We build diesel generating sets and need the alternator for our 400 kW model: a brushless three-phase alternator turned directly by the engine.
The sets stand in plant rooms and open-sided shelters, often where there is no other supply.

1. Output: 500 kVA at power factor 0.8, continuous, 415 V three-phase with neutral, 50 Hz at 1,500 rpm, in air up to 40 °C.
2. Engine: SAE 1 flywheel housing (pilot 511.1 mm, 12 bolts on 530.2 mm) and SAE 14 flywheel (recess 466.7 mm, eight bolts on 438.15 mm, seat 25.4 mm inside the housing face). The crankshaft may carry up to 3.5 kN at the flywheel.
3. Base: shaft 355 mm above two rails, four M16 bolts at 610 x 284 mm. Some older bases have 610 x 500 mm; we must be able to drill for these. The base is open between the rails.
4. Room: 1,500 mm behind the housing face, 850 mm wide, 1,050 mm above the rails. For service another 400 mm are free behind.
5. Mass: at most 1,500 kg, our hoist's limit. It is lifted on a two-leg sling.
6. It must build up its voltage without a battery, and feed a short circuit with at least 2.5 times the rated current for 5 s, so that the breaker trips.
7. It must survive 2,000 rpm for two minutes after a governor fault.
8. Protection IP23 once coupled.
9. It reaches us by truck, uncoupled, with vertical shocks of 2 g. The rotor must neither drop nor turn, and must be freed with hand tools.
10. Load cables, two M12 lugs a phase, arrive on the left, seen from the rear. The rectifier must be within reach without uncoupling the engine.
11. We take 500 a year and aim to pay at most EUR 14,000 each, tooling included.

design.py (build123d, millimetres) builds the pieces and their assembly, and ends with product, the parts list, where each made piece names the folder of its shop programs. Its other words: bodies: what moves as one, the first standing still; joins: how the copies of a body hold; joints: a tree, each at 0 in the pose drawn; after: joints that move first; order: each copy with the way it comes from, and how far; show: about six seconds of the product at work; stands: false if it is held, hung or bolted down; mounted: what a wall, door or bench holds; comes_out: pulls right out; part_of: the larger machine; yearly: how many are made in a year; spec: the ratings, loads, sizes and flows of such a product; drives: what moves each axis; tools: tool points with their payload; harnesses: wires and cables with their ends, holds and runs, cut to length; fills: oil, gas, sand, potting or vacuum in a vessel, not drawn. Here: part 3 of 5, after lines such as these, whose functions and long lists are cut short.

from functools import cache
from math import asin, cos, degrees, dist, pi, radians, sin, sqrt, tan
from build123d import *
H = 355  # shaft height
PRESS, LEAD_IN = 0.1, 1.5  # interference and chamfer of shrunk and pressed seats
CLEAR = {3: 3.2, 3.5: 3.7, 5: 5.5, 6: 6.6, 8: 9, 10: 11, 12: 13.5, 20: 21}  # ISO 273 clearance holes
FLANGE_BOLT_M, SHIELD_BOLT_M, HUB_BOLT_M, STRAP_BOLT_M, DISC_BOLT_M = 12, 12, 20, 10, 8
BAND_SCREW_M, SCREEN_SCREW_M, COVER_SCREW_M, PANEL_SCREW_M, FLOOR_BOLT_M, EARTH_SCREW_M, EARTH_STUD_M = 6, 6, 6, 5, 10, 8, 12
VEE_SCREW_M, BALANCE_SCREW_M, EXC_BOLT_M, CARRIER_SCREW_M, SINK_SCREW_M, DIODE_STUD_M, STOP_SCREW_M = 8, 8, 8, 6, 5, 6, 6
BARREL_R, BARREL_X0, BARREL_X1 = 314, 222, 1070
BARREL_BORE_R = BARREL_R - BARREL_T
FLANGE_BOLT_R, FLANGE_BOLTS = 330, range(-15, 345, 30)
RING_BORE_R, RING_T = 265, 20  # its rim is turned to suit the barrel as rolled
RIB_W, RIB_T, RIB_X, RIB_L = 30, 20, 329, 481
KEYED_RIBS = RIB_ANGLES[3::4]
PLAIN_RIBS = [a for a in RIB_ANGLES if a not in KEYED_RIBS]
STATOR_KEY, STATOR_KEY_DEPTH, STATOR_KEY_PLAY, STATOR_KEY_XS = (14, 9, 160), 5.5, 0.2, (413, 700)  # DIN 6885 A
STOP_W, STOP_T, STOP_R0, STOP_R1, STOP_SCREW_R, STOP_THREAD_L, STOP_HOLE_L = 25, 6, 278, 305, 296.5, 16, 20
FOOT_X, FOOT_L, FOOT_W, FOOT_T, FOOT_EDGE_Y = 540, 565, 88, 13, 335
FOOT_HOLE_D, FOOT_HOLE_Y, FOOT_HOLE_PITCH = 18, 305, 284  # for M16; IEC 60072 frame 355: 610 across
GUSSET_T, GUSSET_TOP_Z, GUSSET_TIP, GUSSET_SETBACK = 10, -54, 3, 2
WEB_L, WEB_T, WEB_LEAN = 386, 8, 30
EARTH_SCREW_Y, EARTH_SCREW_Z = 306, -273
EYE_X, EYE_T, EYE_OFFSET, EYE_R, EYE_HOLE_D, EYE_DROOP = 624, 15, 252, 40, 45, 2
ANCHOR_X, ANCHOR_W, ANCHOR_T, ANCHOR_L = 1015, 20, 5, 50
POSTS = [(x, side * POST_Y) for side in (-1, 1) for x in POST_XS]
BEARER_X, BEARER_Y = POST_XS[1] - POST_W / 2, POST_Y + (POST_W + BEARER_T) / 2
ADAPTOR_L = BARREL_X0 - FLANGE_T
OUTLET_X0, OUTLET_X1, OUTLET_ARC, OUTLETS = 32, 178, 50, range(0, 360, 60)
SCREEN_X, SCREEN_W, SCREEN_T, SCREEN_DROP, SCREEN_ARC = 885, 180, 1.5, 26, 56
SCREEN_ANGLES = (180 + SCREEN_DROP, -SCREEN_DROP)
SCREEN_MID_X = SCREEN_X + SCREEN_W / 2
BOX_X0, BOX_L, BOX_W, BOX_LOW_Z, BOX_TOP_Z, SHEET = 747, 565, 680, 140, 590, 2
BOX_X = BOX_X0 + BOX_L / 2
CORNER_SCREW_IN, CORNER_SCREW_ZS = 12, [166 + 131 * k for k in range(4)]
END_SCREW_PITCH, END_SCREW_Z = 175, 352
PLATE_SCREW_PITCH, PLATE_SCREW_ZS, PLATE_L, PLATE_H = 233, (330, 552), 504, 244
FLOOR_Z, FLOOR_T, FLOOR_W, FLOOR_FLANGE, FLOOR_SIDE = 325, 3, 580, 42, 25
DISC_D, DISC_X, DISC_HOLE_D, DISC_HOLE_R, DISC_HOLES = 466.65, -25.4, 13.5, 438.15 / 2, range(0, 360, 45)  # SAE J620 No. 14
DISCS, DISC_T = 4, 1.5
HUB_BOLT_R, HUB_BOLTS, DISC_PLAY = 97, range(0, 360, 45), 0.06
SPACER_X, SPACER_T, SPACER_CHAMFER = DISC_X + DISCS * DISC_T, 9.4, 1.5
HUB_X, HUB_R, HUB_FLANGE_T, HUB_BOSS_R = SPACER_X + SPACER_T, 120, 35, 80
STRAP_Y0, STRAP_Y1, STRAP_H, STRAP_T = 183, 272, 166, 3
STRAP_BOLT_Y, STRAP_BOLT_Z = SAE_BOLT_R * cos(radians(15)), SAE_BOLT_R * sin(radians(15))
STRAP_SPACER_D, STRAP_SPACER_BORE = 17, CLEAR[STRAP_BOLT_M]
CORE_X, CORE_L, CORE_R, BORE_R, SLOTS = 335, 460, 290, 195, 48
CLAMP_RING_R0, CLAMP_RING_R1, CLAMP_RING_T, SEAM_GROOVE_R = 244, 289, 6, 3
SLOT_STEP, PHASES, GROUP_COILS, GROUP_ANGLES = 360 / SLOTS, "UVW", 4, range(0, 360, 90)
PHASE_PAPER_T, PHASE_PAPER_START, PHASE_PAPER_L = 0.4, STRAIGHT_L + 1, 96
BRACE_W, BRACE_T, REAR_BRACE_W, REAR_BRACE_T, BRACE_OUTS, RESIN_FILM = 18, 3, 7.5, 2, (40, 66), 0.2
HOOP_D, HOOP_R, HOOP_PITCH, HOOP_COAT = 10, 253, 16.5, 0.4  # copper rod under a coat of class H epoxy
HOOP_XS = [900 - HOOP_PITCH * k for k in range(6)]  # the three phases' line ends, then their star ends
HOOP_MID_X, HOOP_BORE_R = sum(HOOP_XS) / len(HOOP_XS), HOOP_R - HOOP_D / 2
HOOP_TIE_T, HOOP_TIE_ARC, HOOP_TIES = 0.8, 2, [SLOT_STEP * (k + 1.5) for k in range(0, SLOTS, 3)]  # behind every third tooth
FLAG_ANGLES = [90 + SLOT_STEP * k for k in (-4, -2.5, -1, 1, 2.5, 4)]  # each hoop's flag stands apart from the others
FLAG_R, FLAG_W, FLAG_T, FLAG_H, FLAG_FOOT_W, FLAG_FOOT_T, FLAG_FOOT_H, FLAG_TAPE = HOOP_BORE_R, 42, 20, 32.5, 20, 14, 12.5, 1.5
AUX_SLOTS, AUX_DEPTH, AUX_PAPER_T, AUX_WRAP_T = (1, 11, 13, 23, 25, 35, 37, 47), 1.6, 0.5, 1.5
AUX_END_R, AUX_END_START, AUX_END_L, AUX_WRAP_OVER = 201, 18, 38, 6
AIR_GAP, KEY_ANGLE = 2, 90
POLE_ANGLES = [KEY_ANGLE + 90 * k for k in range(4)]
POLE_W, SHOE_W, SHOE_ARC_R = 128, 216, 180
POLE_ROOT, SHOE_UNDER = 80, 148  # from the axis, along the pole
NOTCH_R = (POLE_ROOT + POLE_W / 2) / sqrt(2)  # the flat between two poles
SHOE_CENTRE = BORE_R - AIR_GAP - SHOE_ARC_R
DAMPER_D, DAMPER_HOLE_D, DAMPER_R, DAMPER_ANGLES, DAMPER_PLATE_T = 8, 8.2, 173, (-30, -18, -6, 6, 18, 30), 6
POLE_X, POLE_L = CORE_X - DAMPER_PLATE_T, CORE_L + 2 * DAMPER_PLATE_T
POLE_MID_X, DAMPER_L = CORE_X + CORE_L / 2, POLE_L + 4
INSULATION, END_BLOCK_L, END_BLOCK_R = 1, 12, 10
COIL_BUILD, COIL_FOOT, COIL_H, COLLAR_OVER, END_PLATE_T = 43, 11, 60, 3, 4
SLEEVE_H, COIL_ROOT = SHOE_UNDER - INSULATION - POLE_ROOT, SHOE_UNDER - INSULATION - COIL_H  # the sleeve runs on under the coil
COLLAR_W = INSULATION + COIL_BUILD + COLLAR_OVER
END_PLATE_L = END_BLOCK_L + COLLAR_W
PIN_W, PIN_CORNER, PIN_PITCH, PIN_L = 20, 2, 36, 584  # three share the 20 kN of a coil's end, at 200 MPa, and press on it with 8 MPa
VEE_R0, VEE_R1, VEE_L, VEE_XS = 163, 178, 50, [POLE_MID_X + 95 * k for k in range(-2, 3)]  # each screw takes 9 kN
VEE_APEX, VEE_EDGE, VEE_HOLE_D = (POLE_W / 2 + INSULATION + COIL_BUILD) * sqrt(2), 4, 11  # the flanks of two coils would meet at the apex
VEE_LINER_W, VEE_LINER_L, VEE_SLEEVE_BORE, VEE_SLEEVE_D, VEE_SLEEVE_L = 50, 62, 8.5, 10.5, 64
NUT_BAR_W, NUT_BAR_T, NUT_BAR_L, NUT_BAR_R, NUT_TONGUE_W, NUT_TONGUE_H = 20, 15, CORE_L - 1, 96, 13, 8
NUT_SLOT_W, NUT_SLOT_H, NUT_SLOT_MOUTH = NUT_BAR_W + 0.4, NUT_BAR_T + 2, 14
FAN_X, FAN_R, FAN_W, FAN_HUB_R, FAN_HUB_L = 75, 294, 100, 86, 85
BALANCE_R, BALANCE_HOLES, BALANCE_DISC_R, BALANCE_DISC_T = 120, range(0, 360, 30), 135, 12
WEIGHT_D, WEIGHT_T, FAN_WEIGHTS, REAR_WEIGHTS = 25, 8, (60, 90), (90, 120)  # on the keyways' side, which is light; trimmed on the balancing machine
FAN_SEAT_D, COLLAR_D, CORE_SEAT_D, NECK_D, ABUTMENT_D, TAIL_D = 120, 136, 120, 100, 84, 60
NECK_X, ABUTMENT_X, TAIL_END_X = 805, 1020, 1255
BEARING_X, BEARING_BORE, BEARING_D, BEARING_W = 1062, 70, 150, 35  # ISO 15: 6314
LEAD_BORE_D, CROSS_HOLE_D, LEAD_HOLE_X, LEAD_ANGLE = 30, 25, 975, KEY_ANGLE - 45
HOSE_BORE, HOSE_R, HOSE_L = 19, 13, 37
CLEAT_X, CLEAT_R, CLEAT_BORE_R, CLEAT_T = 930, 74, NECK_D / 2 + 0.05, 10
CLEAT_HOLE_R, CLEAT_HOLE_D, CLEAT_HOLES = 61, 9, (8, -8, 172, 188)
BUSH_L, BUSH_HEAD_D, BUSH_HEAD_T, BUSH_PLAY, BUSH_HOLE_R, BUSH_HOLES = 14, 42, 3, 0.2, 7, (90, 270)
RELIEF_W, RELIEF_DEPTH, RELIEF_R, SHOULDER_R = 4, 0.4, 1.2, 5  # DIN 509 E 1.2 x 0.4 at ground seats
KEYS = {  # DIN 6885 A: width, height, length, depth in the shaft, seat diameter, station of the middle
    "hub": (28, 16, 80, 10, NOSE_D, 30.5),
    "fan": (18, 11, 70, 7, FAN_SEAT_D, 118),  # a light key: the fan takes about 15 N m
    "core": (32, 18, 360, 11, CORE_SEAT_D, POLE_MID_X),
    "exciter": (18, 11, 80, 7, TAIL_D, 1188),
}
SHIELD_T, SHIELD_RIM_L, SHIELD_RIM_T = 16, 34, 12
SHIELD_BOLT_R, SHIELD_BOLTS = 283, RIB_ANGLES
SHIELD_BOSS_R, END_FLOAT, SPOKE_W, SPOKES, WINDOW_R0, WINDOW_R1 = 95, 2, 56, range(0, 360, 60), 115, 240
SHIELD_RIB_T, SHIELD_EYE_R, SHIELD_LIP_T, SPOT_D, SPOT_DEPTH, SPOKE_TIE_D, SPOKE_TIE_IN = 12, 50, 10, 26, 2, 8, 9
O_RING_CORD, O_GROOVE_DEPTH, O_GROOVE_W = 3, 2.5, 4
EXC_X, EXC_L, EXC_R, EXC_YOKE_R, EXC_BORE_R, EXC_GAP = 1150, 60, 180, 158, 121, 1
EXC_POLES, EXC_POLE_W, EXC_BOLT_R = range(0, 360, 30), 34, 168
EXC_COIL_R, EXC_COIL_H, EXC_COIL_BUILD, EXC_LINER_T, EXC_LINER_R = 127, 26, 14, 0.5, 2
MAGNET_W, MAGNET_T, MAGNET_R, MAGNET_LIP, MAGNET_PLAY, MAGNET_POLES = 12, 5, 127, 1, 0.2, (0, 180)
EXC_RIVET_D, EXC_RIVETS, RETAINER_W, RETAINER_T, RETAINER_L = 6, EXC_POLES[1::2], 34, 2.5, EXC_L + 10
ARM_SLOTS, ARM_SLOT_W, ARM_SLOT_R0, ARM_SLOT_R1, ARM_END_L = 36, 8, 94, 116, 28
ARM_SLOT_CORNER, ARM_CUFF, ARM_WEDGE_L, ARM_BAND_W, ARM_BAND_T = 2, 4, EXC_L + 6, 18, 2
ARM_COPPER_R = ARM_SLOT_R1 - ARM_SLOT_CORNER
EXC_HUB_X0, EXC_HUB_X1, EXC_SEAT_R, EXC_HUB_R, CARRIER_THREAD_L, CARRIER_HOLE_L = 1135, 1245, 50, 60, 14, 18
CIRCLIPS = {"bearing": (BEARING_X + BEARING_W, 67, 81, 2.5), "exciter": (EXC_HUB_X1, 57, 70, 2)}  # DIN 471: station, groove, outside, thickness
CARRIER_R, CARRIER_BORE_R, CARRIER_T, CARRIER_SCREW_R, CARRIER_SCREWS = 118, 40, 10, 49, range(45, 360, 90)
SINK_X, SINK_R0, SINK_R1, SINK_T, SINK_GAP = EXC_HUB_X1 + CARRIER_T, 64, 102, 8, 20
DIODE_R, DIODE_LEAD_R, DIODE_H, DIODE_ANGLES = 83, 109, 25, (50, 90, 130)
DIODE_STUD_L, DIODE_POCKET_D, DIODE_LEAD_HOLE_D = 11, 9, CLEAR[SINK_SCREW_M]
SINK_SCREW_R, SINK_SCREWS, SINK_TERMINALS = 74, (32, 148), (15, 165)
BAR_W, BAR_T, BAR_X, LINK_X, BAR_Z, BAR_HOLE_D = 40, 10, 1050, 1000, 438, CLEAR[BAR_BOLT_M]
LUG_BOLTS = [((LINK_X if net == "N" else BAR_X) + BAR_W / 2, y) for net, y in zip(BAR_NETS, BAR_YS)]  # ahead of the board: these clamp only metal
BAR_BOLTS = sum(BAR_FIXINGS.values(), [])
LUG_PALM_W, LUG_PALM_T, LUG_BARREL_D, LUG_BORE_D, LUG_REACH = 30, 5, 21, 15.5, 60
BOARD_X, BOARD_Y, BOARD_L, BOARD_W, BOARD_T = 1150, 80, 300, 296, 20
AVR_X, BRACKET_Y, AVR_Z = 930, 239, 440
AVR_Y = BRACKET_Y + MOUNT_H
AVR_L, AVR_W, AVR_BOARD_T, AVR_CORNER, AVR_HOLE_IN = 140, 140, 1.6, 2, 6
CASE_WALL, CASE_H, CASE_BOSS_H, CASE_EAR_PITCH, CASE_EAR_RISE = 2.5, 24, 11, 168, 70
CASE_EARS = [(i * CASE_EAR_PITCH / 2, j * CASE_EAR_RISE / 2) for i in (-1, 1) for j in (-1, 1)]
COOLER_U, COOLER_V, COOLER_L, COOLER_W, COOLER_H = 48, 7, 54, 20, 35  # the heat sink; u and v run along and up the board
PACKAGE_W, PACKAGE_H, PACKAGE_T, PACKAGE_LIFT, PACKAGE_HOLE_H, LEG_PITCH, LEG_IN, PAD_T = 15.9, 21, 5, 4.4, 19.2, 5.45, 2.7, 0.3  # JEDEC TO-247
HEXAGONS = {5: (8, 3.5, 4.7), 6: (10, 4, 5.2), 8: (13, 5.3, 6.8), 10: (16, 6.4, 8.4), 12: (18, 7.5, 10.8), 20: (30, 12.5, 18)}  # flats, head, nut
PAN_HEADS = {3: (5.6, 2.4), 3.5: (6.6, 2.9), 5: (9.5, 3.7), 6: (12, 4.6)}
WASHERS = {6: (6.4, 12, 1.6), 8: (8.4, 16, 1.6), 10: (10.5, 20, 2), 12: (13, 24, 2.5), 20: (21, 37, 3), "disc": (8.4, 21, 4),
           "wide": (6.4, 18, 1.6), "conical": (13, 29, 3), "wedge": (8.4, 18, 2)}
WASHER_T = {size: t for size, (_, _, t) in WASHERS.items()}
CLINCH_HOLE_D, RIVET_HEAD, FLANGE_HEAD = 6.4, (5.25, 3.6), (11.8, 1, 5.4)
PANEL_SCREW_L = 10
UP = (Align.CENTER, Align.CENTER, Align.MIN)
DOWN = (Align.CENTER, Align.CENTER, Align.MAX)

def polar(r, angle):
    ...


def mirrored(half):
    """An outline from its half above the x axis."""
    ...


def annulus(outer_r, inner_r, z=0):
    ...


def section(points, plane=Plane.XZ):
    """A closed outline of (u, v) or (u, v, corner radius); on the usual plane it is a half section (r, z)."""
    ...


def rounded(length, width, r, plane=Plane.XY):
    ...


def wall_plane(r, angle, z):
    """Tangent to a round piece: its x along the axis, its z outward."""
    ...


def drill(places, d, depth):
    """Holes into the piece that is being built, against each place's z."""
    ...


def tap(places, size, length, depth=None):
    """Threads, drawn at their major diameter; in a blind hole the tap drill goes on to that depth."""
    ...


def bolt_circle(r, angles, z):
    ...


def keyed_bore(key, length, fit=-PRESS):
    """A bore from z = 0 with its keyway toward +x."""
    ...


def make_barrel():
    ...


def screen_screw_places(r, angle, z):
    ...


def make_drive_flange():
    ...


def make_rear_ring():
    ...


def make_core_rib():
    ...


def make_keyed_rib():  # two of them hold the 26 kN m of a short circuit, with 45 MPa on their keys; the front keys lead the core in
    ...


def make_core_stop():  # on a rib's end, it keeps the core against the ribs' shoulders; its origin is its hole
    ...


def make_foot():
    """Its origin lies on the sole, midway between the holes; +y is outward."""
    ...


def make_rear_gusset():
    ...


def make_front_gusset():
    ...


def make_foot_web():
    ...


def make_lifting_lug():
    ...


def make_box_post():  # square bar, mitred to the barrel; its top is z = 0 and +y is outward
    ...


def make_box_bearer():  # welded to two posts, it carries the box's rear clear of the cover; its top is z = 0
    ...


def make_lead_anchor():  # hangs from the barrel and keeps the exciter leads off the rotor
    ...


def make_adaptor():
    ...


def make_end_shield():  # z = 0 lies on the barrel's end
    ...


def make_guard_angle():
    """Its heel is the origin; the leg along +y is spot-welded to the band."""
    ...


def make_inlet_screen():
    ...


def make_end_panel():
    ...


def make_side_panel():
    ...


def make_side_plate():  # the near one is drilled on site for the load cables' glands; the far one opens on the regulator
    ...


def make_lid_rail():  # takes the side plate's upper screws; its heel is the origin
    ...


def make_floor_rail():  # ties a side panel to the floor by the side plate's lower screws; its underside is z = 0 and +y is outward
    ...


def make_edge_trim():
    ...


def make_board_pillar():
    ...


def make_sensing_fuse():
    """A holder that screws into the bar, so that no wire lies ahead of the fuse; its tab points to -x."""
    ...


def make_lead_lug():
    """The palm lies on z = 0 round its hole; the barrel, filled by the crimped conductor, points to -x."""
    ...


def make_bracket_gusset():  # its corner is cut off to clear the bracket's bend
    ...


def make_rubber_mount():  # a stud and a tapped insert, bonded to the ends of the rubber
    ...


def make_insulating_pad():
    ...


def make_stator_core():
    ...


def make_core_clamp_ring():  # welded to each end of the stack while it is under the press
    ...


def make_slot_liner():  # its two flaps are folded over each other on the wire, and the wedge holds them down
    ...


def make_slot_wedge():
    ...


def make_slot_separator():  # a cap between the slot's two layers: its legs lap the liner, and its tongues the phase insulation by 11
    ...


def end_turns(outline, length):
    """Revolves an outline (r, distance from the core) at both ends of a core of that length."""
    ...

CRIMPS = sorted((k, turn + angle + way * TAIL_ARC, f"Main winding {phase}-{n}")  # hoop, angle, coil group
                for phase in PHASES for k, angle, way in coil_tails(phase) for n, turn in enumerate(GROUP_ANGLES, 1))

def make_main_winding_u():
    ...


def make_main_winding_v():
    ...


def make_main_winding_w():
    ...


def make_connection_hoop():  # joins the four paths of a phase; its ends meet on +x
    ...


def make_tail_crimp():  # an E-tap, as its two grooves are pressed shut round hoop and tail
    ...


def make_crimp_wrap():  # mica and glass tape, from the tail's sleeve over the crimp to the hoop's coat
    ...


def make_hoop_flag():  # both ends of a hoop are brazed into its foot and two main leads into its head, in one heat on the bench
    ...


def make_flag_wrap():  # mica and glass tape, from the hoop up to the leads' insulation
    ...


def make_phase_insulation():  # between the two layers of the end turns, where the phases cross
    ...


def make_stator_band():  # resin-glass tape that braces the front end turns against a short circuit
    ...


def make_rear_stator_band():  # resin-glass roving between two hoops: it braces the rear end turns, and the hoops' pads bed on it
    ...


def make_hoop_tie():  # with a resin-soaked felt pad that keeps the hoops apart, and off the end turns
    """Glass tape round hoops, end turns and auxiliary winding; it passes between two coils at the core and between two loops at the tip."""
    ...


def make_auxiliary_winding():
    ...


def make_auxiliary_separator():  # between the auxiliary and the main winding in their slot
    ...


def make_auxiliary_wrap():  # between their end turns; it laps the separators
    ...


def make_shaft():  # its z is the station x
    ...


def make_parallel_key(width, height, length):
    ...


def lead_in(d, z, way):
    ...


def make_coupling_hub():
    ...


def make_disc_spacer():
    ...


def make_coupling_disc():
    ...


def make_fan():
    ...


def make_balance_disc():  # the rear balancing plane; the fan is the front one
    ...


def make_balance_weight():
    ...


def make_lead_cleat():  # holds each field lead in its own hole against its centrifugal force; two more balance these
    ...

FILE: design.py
def bush_profile():
    """From the spigot's end, on z = 0, down to the head's outer face."""
    r, head_r = (LEAD_BORE_D - BUSH_PLAY) / 2, BUSH_HEAD_D / 2
    return [(r - 0.5, 0), (r, -LEAD_IN), (r, -BUSH_L), (head_r, -BUSH_L), (head_r, -BUSH_L - BUSH_HEAD_T)]


def make_lead_bush():  # bonded into the shaft's bore, it holds the field leads near the axis
    with BuildPart() as p:
        revolve(section([(0, 0), *bush_profile(), (0, -BUSH_L - BUSH_HEAD_T)]), Axis.Z)
        drill(bolt_circle(BUSH_HOLE_R, BUSH_HOLES, 0), CLEAT_HOLE_D, BUSH_L + BUSH_HEAD_T)
    return p.part


def make_lead_liner():  # keeps the field leads off both edges of the shaft's cross hole
    return ring(HOSE_BORE, CROSS_HOLE_D, HOSE_L)


def damper_places():
    """Of the pole on +x."""
    return [(SHOE_CENTRE + polar(DAMPER_R, a)[0], polar(DAMPER_R, a)[1]) for a in DAMPER_ANGLES]


def pin_places():
    return [(SHOE_UNDER + END_PLATE_T + PIN_W / 2, k * PIN_PITCH) for k in (-1, 0, 1)]


def pole_stack(length, fit, pin_play=0.3):
    """Four salient poles; the shoes' arc is tighter than the bore, so that the gap widens toward their tips."""
    with BuildPart() as p:
        with BuildSketch(mode=Mode.PRIVATE) as pole:
            with Locations((SHOE_CENTRE, 0)):
                Circle(SHOE_ARC_R)
            notch = (POLE_ROOT + POLE_W / 2) / 2
            half = [(notch, notch), (POLE_ROOT, POLE_W / 2), (SHOE_UNDER, POLE_W / 2), (SHOE_UNDER, SHOE_W / 2), (BORE_R, SHOE_W / 2)]
            Polygon((0, 0), *mirrored(half), align=None, mode=Mode.INTERSECT)
            with Locations(*damper_places()):
                Circle(DAMPER_HOLE_D / 2, mode=Mode.SUBTRACT)
            with Locations(*pin_places()):
                RectangleRounded(PIN_W + pin_play, PIN_W + pin_play, PIN_CORNER, mode=Mode.SUBTRACT)
        with BuildSketch():
            with PolarLocations(0, len(POLE_ANGLES)):
                add(pole.sketch)
        extrude(amount=length)
        keyed_bore("core", length, fit)
    return p.part


def rotor_stack(fit):
    """Between each two poles a T-slot takes a wedge bar under its lips."""
    with BuildPart() as p:
        add(pole_stack(CORE_L, fit))
        floor, half, mouth = NUT_BAR_R - NUT_SLOT_H, NUT_SLOT_W / 2, NUT_SLOT_MOUTH / 2
        slot = section([(floor, half, 2), (floor, -half, 2), *mirrored([(NUT_BAR_R, half), (NUT_BAR_R, mouth), (NOTCH_R + 1, mouth)])], Plane.XY)
        with BuildSketch():
            with PolarLocations(0, len(POLE_ANGLES), 45):
                add(slot)
        extrude(amount=CORE_L, mode=Mode.SUBTRACT)
    return p.part


def make_rotor_core():
    return rotor_stack(-PRESS)


def wedge_screw_places():
    return [(x - POLE_MID_X, 0, NUT_TONGUE_H) for x in VEE_XS]


def wedge_bar_outline():
    half = [(NUT_BAR_W / 2, -NUT_BAR_T), (NUT_BAR_W / 2, 0), (NUT_TONGUE_W / 2, 0), (NUT_TONGUE_W / 2, NUT_TONGUE_H)]
    return half + [(-u, v) for u, v in half[::-1]]


def make_wedge_bar():  # the T-nut of five wedge screws, which enter it by 14 and can go 10 further; its shoulders are z = 0
    with BuildPart() as p:
        extrude(section(wedge_bar_outline(), Plane.YZ), NUT_BAR_L / 2, both=True)
        tap(wedge_screw_places(), VEE_SCREW_M, NUT_BAR_T + NUT_TONGUE_H)
    return p.part


def make_damper_plate():
    return pole_stack(DAMPER_PLATE_T, 0.6, 0.6)


def rod(d, length):
    with BuildPart() as p:
        Cylinder(d / 2, length)
    return p.part


def make_damper_bar():
    return rod(DAMPER_D, DAMPER_L)


def make_support_pin():  # carries the coil's ends against their centrifugal force
    with BuildPart() as p:
        extrude(rounded(PIN_W, PIN_W, PIN_CORNER), PIN_L / 2, both=True)
    return p.part


def make_coil_end_plate():  # between the collar and the pins' flat sides
    u, v, r = END_PLATE_L / 2, POLE_W / 2 + COLLAR_W, END_BLOCK_R + COLLAR_W
    with BuildPart() as p:
        extrude(section([(-u, -v), (u, -v, r), (u, v, r), (-u, v)], Plane.XY), END_PLATE_T, dir=(0, 0, 1))
    return p.part


def round_pole(build, z=0):
    """The outline at that distance round the pole and its end blocks; x is along the shaft, z along the pole."""
    return rounded(POLE_L + 2 * (END_BLOCK_L + build), POLE_W + 2 * build, END_BLOCK_R + build, Plane.XY.offset(z))


def make_coil_end_block():
    with BuildPart() as p:
        outline = [(0, -POLE_W / 2), (END_BLOCK_L, -POLE_W / 2, END_BLOCK_R), (END_BLOCK_L, POLE_W / 2, END_BLOCK_R), (0, POLE_W / 2)]
        extrude(section(outline, Plane.XY), SLEEVE_H / 2, both=True)
    return p.part


def make_pole_sleeve():
    with BuildPart() as p:
        extrude(round_pole(INSULATION), SLEEVE_H)
        extrude(round_pole(0), SLEEVE_H, mode=Mode.SUBTRACT)
    return p.part


def collar_outline():
    end, side, build = POLE_L / 2 + END_BLOCK_L, POLE_W / 2, COLLAR_W
    half = [(end, side, END_BLOCK_R), (0, side), (0, side + build), (end + build, side + build, END_BLOCK_R + build)]
    return half + [(u, -v, *corner) for u, v, *corner in half[::-1]]


def make_pole_collar():  # half of the washer between coil and shoe
    with BuildPart() as p:
        extrude(section(collar_outline(), Plane.XY), INSULATION, dir=(0, 0, 1))
    return p.part


def make_field_coil():  # its layers shorten toward the pole's root, to clear the next coil
    slope = COIL_BUILD - COIL_FOOT
    with BuildPart() as p:
        loft([round_pole(INSULATION + COIL_FOOT), round_pole(INSULATION + COIL_BUILD, slope)], ruled=True)
        extrude(round_pole(INSULATION + COIL_BUILD, slope), COIL_H - slope)
        extrude(round_pole(INSULATION), COIL_H, mode=Mode.SUBTRACT)
    return p.part


def interpole_outline():
    """It lies in its liner; the lower edges are broken to clear the folds."""
    apex, height = VEE_APEX + INSULATION * sqrt(2), VEE_R1 - VEE_R0
    top, foot = VEE_R1 - VEE_EDGE - apex, VEE_R0 - apex
    half = [(foot - 1, -height), (foot + 1, 1 - height), (top, -VEE_EDGE), (top, 0)]
    return half + [(-u, v) for u, v in half[::-1]]


def make_interpole_wedge():  # its top is z = 0
    with BuildPart() as p:
        extrude(section(interpole_outline(), Plane.YZ), VEE_L / 2, both=True)
        drill([(0, 0, 0)], VEE_HOLE_D, VEE_R1 - VEE_R0)
    return p.part


def make_wedge_liner():  # a trough of aramid board between a wedge and both coils; its underside is z = 0
    t, foot, tip = INSULATION, VEE_R0 - INSULATION - VEE_APEX, VEE_LINER_W / 2
    half = [(foot, 0, 2 * t), (tip, tip - foot), (tip - t / sqrt(2), tip - foot + t / sqrt(2)), (foot - t * tan(radians(22.5)), t, t)]
    with BuildPart() as p:
        extrude(section(half + [(-u, *rest) for u, *rest in half[::-1]], Plane.YZ), VEE_LINER_L / 2, both=True)
        drill([(0, 0, t)], VEE_HOLE_D, t)
    return p.part


def make_screw_sleeve():  # insulates a wedge screw where it passes between the coils
    return ring(VEE_SLEEVE_BORE, VEE_SLEEVE_D, VEE_SLEEVE_L)


# ---- Exciter and rectifier ----

def make_exciter_stator_core():
    with BuildPart() as p:
        with BuildSketch():
            Circle(EXC_R)
            Circle(EXC_YOKE_R, mode=Mode.SUBTRACT)
            with PolarLocations((EXC_YOKE_R + EXC_BORE_R) / 2, len(EXC_POLES)):
                Rectangle(EXC_YOKE_R - EXC_BORE_R + 8, EXC_POLE_W)
            Circle(EXC_BORE_R, mode=Mode.SUBTRACT)
            with PolarLocations(EXC_BOLT_R, len(SPOKES)):
                Circle(CLEAR[EXC_BOLT_M] / 2, mode=Mode.SUBTRACT)
            with PolarLocations(EXC_BOLT_R, len(EXC_RIVETS), EXC_RIVETS[0]):
                Circle(EXC_RIVET_D / 2 + 0.05, mode=Mode.SUBTRACT)
            with PolarLocations(EXC_COIL_R - RETAINER_T / 2, len(EXC_POLES), EXC_POLES[1] / 2):
                Rectangle(RETAINER_T, RETAINER_W + 0.2, mode=Mode.SUBTRACT)
            with PolarLocations(MAGNET_R, len(MAGNET_POLES)):  # lips keep each magnet out of the air gap
                Rectangle(MAGNET_T + MAGNET_PLAY, MAGNET_W + MAGNET_PLAY, align=(Align.MAX, Align.CENTER), mode=Mode.SUBTRACT)
                Rectangle(2 * MAGNET_T, MAGNET_W - 2 * MAGNET_LIP, align=(Align.MAX, Align.CENTER), mode=Mode.SUBTRACT)
        extrude(amount=EXC_L)
    return p.part


def make_exciter_magnet():  # in two north poles: the voltage builds up from their flux, whatever the iron has kept
    with BuildPart() as p:
        Box(EXC_L, MAGNET_W, MAGNET_T, align=DOWN)
    return p.part


def make_coil_retainer():  # driven into notches of two exciter poles, under their coils
    with BuildPart() as p:
        Box(RETAINER_L, RETAINER_W, RETAINER_T, align=DOWN)
    return p.part


def round_exciter_pole(build):
    return rounded(EXC_L + 2 * (EXC_LINER_R + build), EXC_POLE_W + 2 * build, EXC_LINER_R + build)


def make_exciter_liner():
    with BuildPart() as p:
        extrude(round_exciter_pole(EXC_LINER_T), EXC_COIL_H + 3)
        extrude(round_exciter_pole(0), EXC_COIL_H + 3, mode=Mode.SUBTRACT)
    return p.part


def make_exciter_coil():
    with BuildPart() as p:
        extrude(round_exciter_pole(EXC_LINER_T + EXC_COIL_BUILD), EXC_COIL_H)
        fillet(p.edges().group_by(Axis.Z)[0] + p.edges().group_by(Axis.Z)[-1], 3)
        extrude(round_exciter_pole(EXC_LINER_T), EXC_COIL_H, mode=Mode.SUBTRACT)
    return p.part


def armature_slot(keep=None):
    """The slot on +x, or only its part over (top) or under (bottom) the wedge's face."""
    with BuildSketch() as s:
        with Locations(((ARM_SLOT_R0 + ARM_SLOT_R1) / 2, 0)):
            RectangleRounded(ARM_SLOT_R1 - ARM_SLOT_R0, ARM_SLOT_W, ARM_SLOT_CORNER)
        if keep:
            split(bisect_by=Plane.YZ.offset(ARM_COPPER_R), keep=keep)
    return s.sketch


def make_exciter_rotor_core():  # its slots are insulated by an epoxy coat
    with BuildPart() as p:
        with BuildSketch():
            Circle(EXC_BORE_R - EXC_GAP)
            Circle(EXC_SEAT_R - PRESS / 2, mode=Mode.SUBTRACT)
            with PolarLocations(0, ARM_SLOTS):
                add(armature_slot(), mode=Mode.SUBTRACT)
            with PolarLocations(ARM_SLOT_R1 + 2, ARM_SLOTS):
                Rectangle(8, 2.5, mode=Mode.SUBTRACT)
        extrude(amount=EXC_L)
    return p.part


def make_exciter_winding():
    inner = ARM_SLOT_R0 - 8
    with BuildPart() as p:
        with BuildSketch(Plane.XY.offset(-ARM_CUFF)):
            with PolarLocations(0, ARM_SLOTS):
                add(armature_slot(Keep.BOTTOM))
        extrude(amount=EXC_L + 2 * ARM_CUFF)
        end_turns([(inner, ARM_CUFF), (ARM_COPPER_R, ARM_CUFF), (ARM_COPPER_R, ARM_END_L, 3), (inner, ARM_END_L, 6)], EXC_L)
    return p.part


def make_exciter_wedge():
    with BuildPart() as p:
        extrude(armature_slot(Keep.TOP), ARM_WEDGE_L / 2, both=True)
    return p.part


def make_exciter_band():  # resin-glass tape that holds the end turns at speed
    return ring(2 * ARM_COPPER_R, 2 * (ARM_COPPER_R + ARM_BAND_T), ARM_BAND_W)

def exciter_hub_profile():
    length, shoulder = EXC_HUB_X1 - EXC_HUB_X0, EXC_X + EXC_L - EXC_HUB_X0
    return [(EXC_SEAT_R - 1, 0), (EXC_SEAT_R, 3), (EXC_SEAT_R, shoulder), (EXC_HUB_R, shoulder), (EXC_HUB_R, length - 1), (EXC_HUB_R - 1, length)]


def make_exciter_hub():
    length = EXC_HUB_X1 - EXC_HUB_X0
    with BuildPart() as p:
        revolve(section([(0, 0), *exciter_hub_profile(), (0, length)]), Axis.Z)
        extrude(annulus(EXC_SEAT_R + 1, EXC_SEAT_R - RELIEF_DEPTH, EXC_X + EXC_L - EXC_HUB_X0), -RELIEF_W, mode=Mode.SUBTRACT)
        keyed_bore("exciter", length, 0)
        lead_in(TAIL_D, 0, -1)
        lead_in(TAIL_D, length, 1)
        tap(bolt_circle(CARRIER_SCREW_R, CARRIER_SCREWS, length), CARRIER_SCREW_M, CARRIER_THREAD_L, CARRIER_HOLE_L)
    return p.part


def both_plates(angles):
    return [a + half for half in (0, 180) for a in angles]


def make_rectifier_carrier():
    with BuildPart() as p:
        extrude(annulus(CARRIER_R, CARRIER_BORE_R), CARRIER_T)
        drill(bolt_circle(CARRIER_SCREW_R, CARRIER_SCREWS, CARRIER_T), CLEAR[CARRIER_SCREW_M], CARRIER_T)
        drill(bolt_circle(SINK_SCREW_R, both_plates(SINK_SCREWS), CARRIER_T), CLEAR[SINK_SCREW_M], CARRIER_T)
        drill(bolt_circle(DIODE_R, both_plates(DIODE_ANGLES), CARRIER_T), DIODE_POCKET_D, CARRIER_T / 2)  # room for the diodes' studs
        drill(bolt_circle(DIODE_LEAD_R, both_plates(DIODE_ANGLES), CARRIER_T), DIODE_LEAD_HOLE_D, CARRIER_T)  # these hold their leads at speed
    return p.part


def make_rectifier_plate():
    with BuildPart() as p:
        extrude(annulus(SINK_R1, SINK_R0), SINK_T)
        split(bisect_by=Plane.ZX.offset(SINK_GAP / 2))
        tap(bolt_circle(DIODE_R, DIODE_ANGLES, SINK_T), DIODE_STUD_M, SINK_T)
        tap(bolt_circle(SINK_SCREW_R, SINK_SCREWS, SINK_T) + bolt_circle(DIODE_R, SINK_TERMINALS, SINK_T), SINK_SCREW_M, SINK_T)
    return p.part


def make_stud_diode():  # DO-5
    with BuildPart() as p:
        add(hexagon(17, 4))
        Cylinder(DIODE_STUD_M / 2, DIODE_STUD_L, align=DOWN)
        Cylinder(7, 11, align=UP)
        Box(1.5, 7, DIODE_H, align=UP)
        drill([Plane((1, 0, DIODE_H - 4), z_dir=(1, 0, 0))], 4, 2)
    return p.part


def make_varistor():
    """A potted disc that stands on the carrier between the rectifier's plates, which its two straps bridge."""
    reach = polar(DIODE_R, SINK_TERMINALS[0])[1]
    with BuildPart() as p:
        extrude(rounded(12, 2 * reach + 12, 3), 1)
        extrude(rounded(34, 16, 3, Plane.XY.offset(-SINK_T)), 38)
        drill([(0, k * reach, 1) for k in (-1, 1)], CLEAR[SINK_SCREW_M], 1)
    return p.part


# ---- Transit straps ----

def make_transit_strap():
    with BuildPart() as p:
        extrude(rounded(STRAP_Y1 - STRAP_Y0, STRAP_H, 2, Plane(((STRAP_Y0 + STRAP_Y1) / 2, 0, 0))), STRAP_T)
        drill([(STRAP_BOLT_Y, k * STRAP_BOLT_Z, STRAP_T) for k in (-1, 1)], CLEAR[STRAP_BOLT_M], STRAP_T)
        drill([(DISC_HOLE_R, 0, STRAP_T)], CLEAR[DISC_BOLT_M], STRAP_T)
    return p.part


def make_strap_spacer():
    return ring(STRAP_SPACER_BORE, STRAP_SPACER_D, -DISC_X)


# ---- Standard parts ----

def ring(bore, d, t):
    with BuildPart() as p:
        extrude(annulus(d / 2, bore / 2), t)
    return p.part


def hexagon(flats, height):
    corner_r = flats / sqrt(3)
    bevel = 0.6 * (corner_r - flats / 2) + 0.2
    with BuildPart() as p:
        with BuildSketch():
            RegularPolygon(corner_r, 6)
        extrude(amount=height)
        revolve(section([(0, 0), (flats / 2 - 0.2, 0), (corner_r + 0.1, bevel), (corner_r + 0.1, height - bevel), (flats / 2 - 0.2, height), (0, height)]),
                Axis.Z, mode=Mode.INTERSECT)
    return p.part


def make_hex_bolt(d, length):  # ISO 4017
    with BuildPart() as p:
        add(hexagon(*HEXAGONS[d][:2]))
        Cylinder(d / 2, length, align=DOWN)
        chamfer(p.edges().sort_by(Axis.Z)[0], 0.6)
    return p.part


def make_hex_nut(d):  # ISO 4032
    flats, _, height = HEXAGONS[d]
    with BuildPart() as p:
        add(hexagon(flats, height))
        drill([(0, 0, height)], d, height)
    return p.part


def make_lock_nut(d):  # ISO 7040: it stays set at a light pull
    flats, _, height = HEXAGONS[d]
    r, low, top = 0.47 * flats, height - 0.2, round(1.35 * height, 1)
    with BuildPart() as p:
        add(make_hex_nut(d))
        revolve(section([(d / 2, low), (r, low), (r, top - 0.07 * flats), (0.4 * flats, top), (d / 2, top)]), Axis.Z)
    return p.part


def make_panel_screw():  # DIN 6921: the teeth under its flange lock it, and earth the panel through its coat
    flange_d, flange_t, head_h = FLANGE_HEAD
    with BuildPart() as p:
        add(hexagon(HEXAGONS[PANEL_SCREW_M][0], head_h))
        Cylinder(flange_d / 2, flange_t, align=UP)
        Cylinder(PANEL_SCREW_M / 2, PANEL_SCREW_L, align=DOWN)
        chamfer(p.edges().sort_by(Axis.Z)[0], 0.6)
    return p.part


def make_socket_screw(d, length):  # ISO 4762
    with BuildPart() as p:
        Cylinder(HEXAGONS[d][0] / 2, d, align=UP)
        Cylinder(d / 2, length, align=DOWN)
        chamfer([p.edges().sort_by(Axis.Z)[0], p.edges().sort_by(Axis.Z)[-1]], 0.6)
        with BuildSketch(Plane.XY.offset(d)):
            RegularPolygon((d / 2 + 2) / 2, 6, major_radius=False)
        extrude(amount=-0.55 * d, mode=Mode.SUBTRACT)
    return p.part


def make_pan_screw(d, length):  # ISO 7045
    head_d, head_h = PAN_HEADS[d]
    with BuildPart() as p:
        revolve(section([(0, -length), (d / 2 - 0.5, -length), (d / 2, 0.5 - length), (d / 2, 0), (head_d / 2, 0),
                         (head_d / 2, head_h, 0.55 * head_h), (0, head_h)]), Axis.Z)
        with Locations(Pos(0, 0, head_h), Pos(0, 0, head_h) * Rot(0, 0, 90)):
            Box(0.5 * head_d, 0.2 * d, 0.6 * head_h, align=DOWN, mode=Mode.SUBTRACT)
    return p.part


def make_exciter_rivet():  # DIN 660, as set
    r, (head_r, head_h) = EXC_RIVET_D / 2, RIVET_HEAD
    dome_r = (head_r ** 2 + head_h ** 2) / (2 * head_h)
    with BuildPart() as p:
        with BuildSketch(Plane.XZ):
            with BuildLine():
                RadiusArc((0, head_h), (head_r, 0), dome_r)
                Polyline((head_r, 0), (r, 0), (r, -EXC_L / 2), (0, -EXC_L / 2), (0, head_h))
            make_face()
        revolve(axis=Axis.Z)
        mirror(about=Plane.XY.offset(-EXC_L / 2))
    return p.part


def make_washer(size):
    return ring(*WASHERS[size])


def make_circlip(groove_d, outer_d, t):  # DIN 471
    with BuildPart() as p:
        extrude(annulus(outer_d / 2, groove_d / 2), t)
        with Locations((-groove_d / 2, 0)):
            Box(groove_d / 2, 6, t, align=UP, mode=Mode.SUBTRACT)
        drill(bolt_circle((groove_d + outer_d) / 4 + 0.5, (168, 192), t), 3, t)
    return p.part


def make_bearing_inner_ring():
    return ring(BEARING_BORE, 95.6, BEARING_W)


def make_bearing_outer_ring():
    with BuildPart() as p:
        extrude(annulus(BEARING_D / 2, 64), BEARING_W)
        extrude(annulus(64, 47.85, 0.3), BEARING_W - 0.6)
    return p.part


def make_bearing_o_ring():
    with BuildPart() as p:
        Torus((BEARING_D - 1 + O_RING_CORD) / 2, O_RING_CORD / 2)
    return p.part


def make_clinch_nut():
    with BuildPart() as p:
        extrude(annulus(4.35, 2.5), 2)
        extrude(annulus(CLINCH_HOLE_D / 2, 2.5), -0.9)
    return p.part


def make_transformer_screw():
    with BuildPart() as p:
        Cylinder(2.5, 12, align=DOWN)
        chamfer(p.edges().sort_by(Axis.Z)[0], 0.6)
        with BuildSketch():
            RegularPolygon(1.25, 6, major_radius=False)
        extrude(amount=-4.5, mode=Mode.SUBTRACT)
    return p.part


# ---- Places ----

FRONT, REAR, NEAR, FAR, ABOVE, BELOW = (-1, 0, 0), (1, 0, 0), (0, -1, 0), (0, 1, 0), (0, 0, 1), (0, 0, -1)
SIDES, ENDS = ((NEAR, -1), (FAR, 1)), ((FRONT, -1), (REAR, 1))


def at(x, y=0, z=0):
    return [x, y, H + z]


def outward(angle):
    return [0, *polar(1, angle)]


def facing(way, x, y=0, z=0):
    """A piece's z along way; its y upward, or its x along the shaft if it lies flat."""
    return Plane(at(x, y, z), x_dir=REAR if way[2] else Vector(ABOVE).cross(Vector(way)), z_dir=way).location


def on_axis(x, angle=0):
    return facing(REAR, x) * Rot(0, 0, angle)


def on_wall(x, angle, r):
    """A piece's z away from the shaft, its x along it."""
    return on_axis(0) * wall_plane(r, angle, x).location


def round_axis(way, x, r, angles):
    return [facing(way, x, *polar(r, a)) for a in angles]


def outboard(x, y, z):
    """Lying flat, its y away from the middle."""
    return facing(ABOVE, x, y, z) * Rot(0, 0, 0 if y > 0 else 180)


def balance_weights(out):
    return round_axis(FRONT, FAN_X - out, BALANCE_R, FAN_WEIGHTS) + round_axis(REAR, ABUTMENT_X + BALANCE_DISC_T + out, BALANCE_R, REAR_WEIGHTS)


def core_stops(out):
    """On the front ends of the plain ribs, each with its y away from the shaft."""
    return [Plane(at(RIB_X - out, *polar(STOP_SCREW_R, a)), x_dir=outward(a + 90), z_dir=FRONT).location for a in PLAIN_RIBS]


def screen_screws(out):
    return [on_axis(0) * place.location for a in SCREEN_ANGLES for place in screen_screw_places(BARREL_R + SCREEN_T + out, a, SCREEN_MID_X)]


def corner_screws(depth):
    return [facing(way, BOX_X + end * (BOX_L / 2 - CORNER_SCREW_IN), side * (BOX_W / 2 - depth), z)
            for way, side in SIDES for end in (-1, 1) for z in CORNER_SCREW_ZS]


def plate_screws(depth, heights):
    return [facing(way, BOX_X + PLATE_SCREW_PITCH * k, side * (BOX_W / 2 - depth), z) for way, side in SIDES for z in heights for k in (-1, 0, 1)]


def end_screws(depth):
    return [facing(way, BOX_X + end * (BOX_L / 2 - depth), END_SCREW_PITCH * k, END_SCREW_Z) for way, end in ENDS for k in (-1, 0, 1)]


def on_mounts(way, y):
    return [facing(way, AVR_X + u, y, AVR_Z + v) for u, v in CASE_EARS]


def on_board(u=0, v=0, height=0):
    """Over the regulator board's upper face, on which its parts stand."""
    return facing(FAR, AVR_X, AVR_Y + CASE_BOSS_H + AVR_BOARD_T, AVR_Z) * Pos(u, v, height)


def on_heat_sink(v, out):
    return on_board(COOLER_U - out, v, PACKAGE_HOLE_H) * Plane((0, 0, 0), x_dir=(0, -1, 0), z_dir=(-1, 0, 0)).location


def lugs():
    """Two on each bolt, back to back."""
    return [facing(way, x, y, z) for way, z in ((ABOVE, BAR_Z + BAR_T), (BELOW, BAR_Z)) for x, y in LUG_BOLTS]


BAR_JOINTS = ([(x, y, BAR_Z - BOARD_T, BAR_Z + BAR_T) for x, y in BAR_BOLTS]
              + [(x, y, BAR_Z - LUG_PALM_T, BAR_Z + BAR_T + LUG_PALM_T) for x, y in LUG_BOLTS])  # x, y, underside, top
STRAP_X, SPOT_X = DISC_X - STRAP_T, BARREL_X1 + SHIELD_T - SPOT_DEPTH
WEDGE_ANGLES = [a + 45 for a in POLE_ANGLES]
PINS, VEES = len(POLE_ANGLES) * len(pin_places()), len(WEDGE_ANGLES) * len(VEE_XS)
VEE_PIECES = ("Wedge liner", "Interpole wedge", "Screw sleeve", "Wedge washer", "Wedge screw")
VARISTOR_SCREWS = (SINK_TERMINALS[0], -SINK_TERMINALS[0])
FIELD_SCREWS = (SINK_TERMINALS[1], -SINK_TERMINALS[1])

if __name__ == "__main__":
    flip, pole_end, plate_end = Rot(180, 0, 0), Pos(POLE_L / 2, 0, SLEEVE_H / 2), Pos((POLE_L + END_PLATE_L) / 2, 0)
    rib, foot, web, lifting_lug, post = make_core_rib(), make_foot(), make_foot_web(), make_lifting_lug(), make_box_post()
    front_gusset, rear_gusset, bearer = make_front_gusset(), make_rear_gusset(), make_box_bearer()
    keyed_rib, stator_key, core_stop = make_keyed_rib(), make_parallel_key(*STATOR_KEY), make_core_stop()
    floor_rail, bracket_gusset, mount = make_floor_rail(), make_bracket_gusset(), make_rubber_mount()
    guard_angle, screen = make_guard_angle(), make_inlet_screen()
    liner, separator, slot_wedge, disc = make_slot_liner(), make_slot_separator(), make_slot_wedge(), make_coupling_disc()
    clamp_ring, phase_paper, stator_band, hoop_tie = make_core_clamp_ring(), make_phase_insulation(), make_stator_band(), make_hoop_tie()
    rear_band, aux_separator, aux_wrap = make_rear_stator_band(), make_auxiliary_separator(), make_auxiliary_wrap()
    winding_u, winding_v, winding_w = make_main_winding_u(), make_main_winding_v(), make_main_winding_w()
    hoop, flag, flag_wrap, crimp, crimp_wrap = make_connection_hoop(), make_hoop_flag(), make_flag_wrap(), make_tail_crimp(), make_crimp_wrap()
    retainer, rivet, magnet = make_coil_retainer(), make_exciter_rivet(), make_exciter_magnet()
    weight, exciter_wedge, exciter_band = make_balance_weight(), make_exciter_wedge(), make_exciter_band()
    damper_plate, damper_bar, pin, end_block = make_damper_plate(), make_damper_bar(), make_support_pin(), make_coil_end_block()
    sleeve, collar, field_coil, pole_wedge = make_pole_sleeve(), make_pole_collar(), make_field_coil(), make_interpole_wedge()
    end_plate, wedge_bar, wedge_liner, screw_sleeve = make_coil_end_plate(), make_wedge_bar(), make_wedge_liner(), make_screw_sleeve()
    exciter_liner, exciter_coil, rectifier_plate, diode = make_exciter_liner(), make_exciter_coil(), make_rectifier_plate(), make_stud_diode()
    end_panel, side_panel, side_plate, rail, trim = make_end_panel(), make_side_panel(), make_side_plate(), make_lid_rail(), make_edge_trim()
    pillar, fuse, lug, strap, strap_spacer = make_board_pillar(), make_sensing_fuse(), make_lead_lug(), make_transit_strap(), make_strap_spacer()
    key = {name: on_wall(x, KEY_ANGLE, d / 2 - depth) * make_parallel_key(*size) for name, (*size, depth, d, x) in KEYS.items()}
    circlip = {name: on_axis(x) * make_circlip(*sizes) for name, (x, *sizes) in CIRCLIPS.items()}
    bolt = {size: make_hex_bolt(*size) for size in ((5, 12), (6, 12), (6, 16), (8, 16), (8, 20), (8, 35), (10, 20), (10, 60),
                                                    (12, 35), (12, 40), (12, 50), (20, 50))}
    socket = {size: make_socket_screw(*size) for size in ((6, 20), (8, 80), (8, 90))}
    pan = {size: make_pan_screw(*size) for size in ((3, 6), (3, 10), (3.5, 9.5), (5, 8), (5, 16), (6, 55))}
    nut = {d: make_hex_nut(d) for d in (8, 10, 12)}
    washer = {size: make_washer(size) for size in WASHERS}
    lock_nut = {d: make_lock_nut(d) for d in (6, 8)}
    clinch_nut, panel_screw, pad = make_clinch_nut(), make_panel_screw(), make_insulating_pad()

    assembly = Compound(children=[
        on_axis(BARREL_X0) * make_barrel(),  # Barrel-1
        on_axis(ADAPTOR_L) * make_drive_flange(),  # Drive flange-1
        on_axis(BARREL_X1 - RING_T) * make_rear_ring(),  # Rear ring-1
        *[on_axis(RIB_X, a) * rib for a in PLAIN_RIBS],  # Core rib
        *[on_axis(RIB_X, a) * keyed_rib for a in KEYED_RIBS],  # Keyed rib
        *[outboard(FOOT_X, side * FOOT_HOLE_Y, -H) * foot for side in (-1, 1)],  # Foot
        *[facing(way, FOOT_X) * web for way, _ in ENDS],  # Foot web
        *[facing(way, FOOT_X - (WEB_L + GUSSET_T) / 2) * front_gusset for way, _ in ENDS],  # Front gusset
        *[facing(way, FOOT_X + (WEB_L + GUSSET_T) / 2) * rear_gusset for way, _ in ENDS],  # Rear gusset
        *[on_axis(EYE_X, a) * lifting_lug for a in (90 + EYE_DROOP, -EYE_DROOP)],  # Lifting lug
        *[outboard(x, y, FLOOR_Z) * post for x, y in POSTS],  # Box post
        *[facing(ABOVE, BEARER_X, side * BEARER_Y, FLOOR_Z) * bearer for side in (-1, 1)],  # Box bearer
        facing(ABOVE, ANCHOR_X, 0, BARREL_BORE_R) * make_lead_anchor(),  # Lead anchor-1
        *[facing(FRONT, FOOT_X - WEB_L / 2 - GUSSET_T, side * EARTH_SCREW_Y, EARTH_SCREW_Z) * bolt[8, 16] for side in (-1, 1)],  # Earth screw

        *[on_wall(x, a, CORE_R + STATOR_KEY_DEPTH) * flip * stator_key for a in KEYED_RIBS for x in STATOR_KEY_XS],  # Stator key
        *[place * core_stop for place in core_stops(0)],  # Core stop
        *[place * socket[6, 20] for place in core_stops(STOP_T)],  # Stop screw
        on_axis(CORE_X) * make_stator_core(),  # Stator core-1
        *[on_axis(x) * clamp_ring for x in (CORE_X - CLAMP_RING_T, CORE_X + CORE_L)],  # Core clamp ring
        *[on_axis(CORE_X, SLOT_STEP * k) * liner for k in range(SLOTS)],  # Slot liner
        *[on_axis(CORE_X, SLOT_STEP * k) * separator for k in range(SLOTS)],  # Slot separator
        *[on_axis(CORE_X, SLOT_STEP * k) * slot_wedge for k in range(SLOTS)],  # Slot wedge
        *[on_axis(CORE_X, a) * winding_u for a in GROUP_ANGLES],  # Main winding U
        *[on_axis(CORE_X, a) * winding_v for a in GROUP_ANGLES],  # Main winding V
        *[on_axis(CORE_X, a) * winding_w for a in GROUP_ANGLES],  # Main winding W
        *[on_axis(x, a) * hoop for x, a in zip(HOOP_XS, FLAG_ANGLES)],  # Connection hoop
        *[on_axis(HOOP_XS[k], a) * crimp for k, a, _ in CRIMPS],  # Tail crimp
        *[on_axis(HOOP_XS[k], a) * crimp_wrap for k, a, _ in CRIMPS],  # Crimp wrap
        *[on_wall(x, a, FLAG_R) * flag for x, a in zip(HOOP_XS, FLAG_ANGLES)],  # Hoop flag
        *[on_wall(x, a, FLAG_R) * flag_wrap for x, a in zip(HOOP_XS, FLAG_ANGLES)],  # Flag wrap
        *[facing(way, POLE_MID_X + end * (CORE_L / 2 + PHASE_PAPER_START)) * phase_paper for way, end in ENDS],  # Phase insulation
        *[facing(FRONT, CORE_X - out) * stator_band for out in BRACE_OUTS],  # Stator band
        *[on_axis(x + (HOOP_PITCH - REAR_BRACE_W) / 2) * rear_band for x in HOOP_XS[1:]],  # Rear stator band
        *[on_axis(HOOP_MID_X, a) * hoop_tie for a in HOOP_TIES],  # Hoop tie
        on_axis(CORE_X) * make_auxiliary_winding(),  # Auxiliary winding-1
        *[on_axis(CORE_X, SLOT_STEP * k) * aux_separator for k in AUX_SLOTS],  # Auxiliary separator
        *[facing(way, POLE_MID_X + end * (CORE_L / 2 + AUX_END_START - AUX_WRAP_OVER)) * aux_wrap for way, end in ENDS],  # Auxiliary wrap

        on_axis(0) * make_adaptor(),  # Adaptor-1
        *[place * washer[12] for place in round_axis(FRONT, OUTLET_X1, FLANGE_BOLT_R, FLANGE_BOLTS)],  # Adaptor washer
        *[place * bolt[12, 40] for place in round_axis(FRONT, OUTLET_X1 - WASHER_T[12], FLANGE_BOLT_R, FLANGE_BOLTS)],  # Adaptor bolt
        on_axis(BARREL_X1) * make_end_shield(),  # End shield-1
        *[place * washer[12] for place in round_axis(REAR, SPOT_X, SHIELD_BOLT_R, SHIELD_BOLTS)],  # Shield washer
        *[place * bolt[12, 35] for place in round_axis(REAR, SPOT_X + WASHER_T[12], SHIELD_BOLT_R, SHIELD_BOLTS)],  # Shield bolt
        on_axis(BEARING_X) * make_bearing_inner_ring(),  # Bearing inner ring-1
        on_axis(BEARING_X) * make_bearing_outer_ring(),  # Bearing outer ring-1
        on_axis(BEARING_X + BEARING_W / 2) * make_bearing_o_ring(),  # Bearing O-ring-1

        on_axis(0, KEY_ANGLE) * make_shaft(),  # Shaft-1
        key["hub"],  # Hub key-1
        key["fan"],  # Fan key-1
        key["core"],  # Core key-1
        key["exciter"],  # Exciter key-1
        on_axis(HUB_X, KEY_ANGLE) * make_coupling_hub(),  # Coupling hub-1
        on_axis(SPACER_X) * make_disc_spacer(),  # Disc spacer-1
        *[on_axis(DISC_X + DISC_T * k) * disc for k in range(DISCS)],  # Coupling disc
        *[place * washer[20] for place in round_axis(FRONT, DISC_X, HUB_BOLT_R, HUB_BOLTS)],  # Hub washer
        *[place * bolt[20, 50] for place in round_axis(FRONT, DISC_X - WASHER_T[20], HUB_BOLT_R, HUB_BOLTS)],  # Hub bolt
        on_axis(FAN_X, KEY_ANGLE) * make_fan(),  # Fan-1
        on_axis(CORE_X, KEY_ANGLE) * make_rotor_core(),  # Rotor core-1
        *[on_axis(x, KEY_ANGLE) * damper_plate for x in (POLE_X, CORE_X + CORE_L)],  # Damper plate
        *[on_axis(POLE_MID_X, a) * Pos(u, v) * damper_bar for a in POLE_ANGLES for u, v in damper_places()],  # Damper bar
        *[on_axis(POLE_MID_X, a) * Pos(u, v) * pin for a in POLE_ANGLES for u, v in pin_places()],  # Support pin
        *[on_wall(POLE_MID_X, a, POLE_ROOT) * Rot(0, 0, end) * pole_end * end_block for end in (180, 0) for a in POLE_ANGLES],  # Coil end block
        *[on_wall(POLE_MID_X, a, POLE_ROOT) * sleeve for a in POLE_ANGLES],  # Pole sleeve
        *[on_wall(POLE_MID_X, a, COIL_ROOT + COIL_H) * Rot(0, 0, end) * collar for end in (180, 0) for a in POLE_ANGLES],  # Pole collar
        *[on_wall(POLE_MID_X, a, SHOE_UNDER) * Rot(0, 0, end) * plate_end * end_plate for end in (180, 0) for a in POLE_ANGLES],  # Coil end plate
        *[on_wall(POLE_MID_X, a, COIL_ROOT) * field_coil for a in POLE_ANGLES],  # Field coil
        *[on_wall(POLE_MID_X, a, NUT_BAR_R) * wedge_bar for a in WEDGE_ANGLES],  # Wedge bar
        *[on_wall(x, a, VEE_R0 - INSULATION) * wedge_liner for a in WEDGE_ANGLES for x in VEE_XS],  # Wedge liner
        *[on_wall(x, a, VEE_R1) * pole_wedge for a in WEDGE_ANGLES for x in VEE_XS],  # Interpole wedge
        *[on_wall(x, a, NUT_BAR_R + NUT_TONGUE_H) * screw_sleeve for a in WEDGE_ANGLES for x in VEE_XS],  # Screw sleeve
        *[on_wall(x, a, VEE_R1) * washer["wedge"] for a in WEDGE_ANGLES for x in VEE_XS],  # Wedge washer
        *[on_wall(x, a, VEE_R1 + WASHER_T["wedge"]) * socket[8, 90] for a in WEDGE_ANGLES for x in VEE_XS],  # Wedge screw

        on_axis(CLEAT_X, LEAD_ANGLE) * make_lead_cleat(),  # Lead cleat-1
        on_wall(LEAD_HOLE_X, LEAD_ANGLE, HOSE_R) * make_lead_liner(),  # Lead liner-1
        facing(FRONT, TAIL_END_X - BUSH_L) * make_lead_bush(),  # Lead bush-1
        on_axis(ABUTMENT_X) * make_balance_disc(),  # Balance disc-1
        *[place * weight for place in balance_weights(0)],  # Balance weight
        *[place * bolt[8, 20] for place in balance_weights(WEIGHT_T)],  # Balance screw
        circlip["bearing"],  # Bearing circlip-1
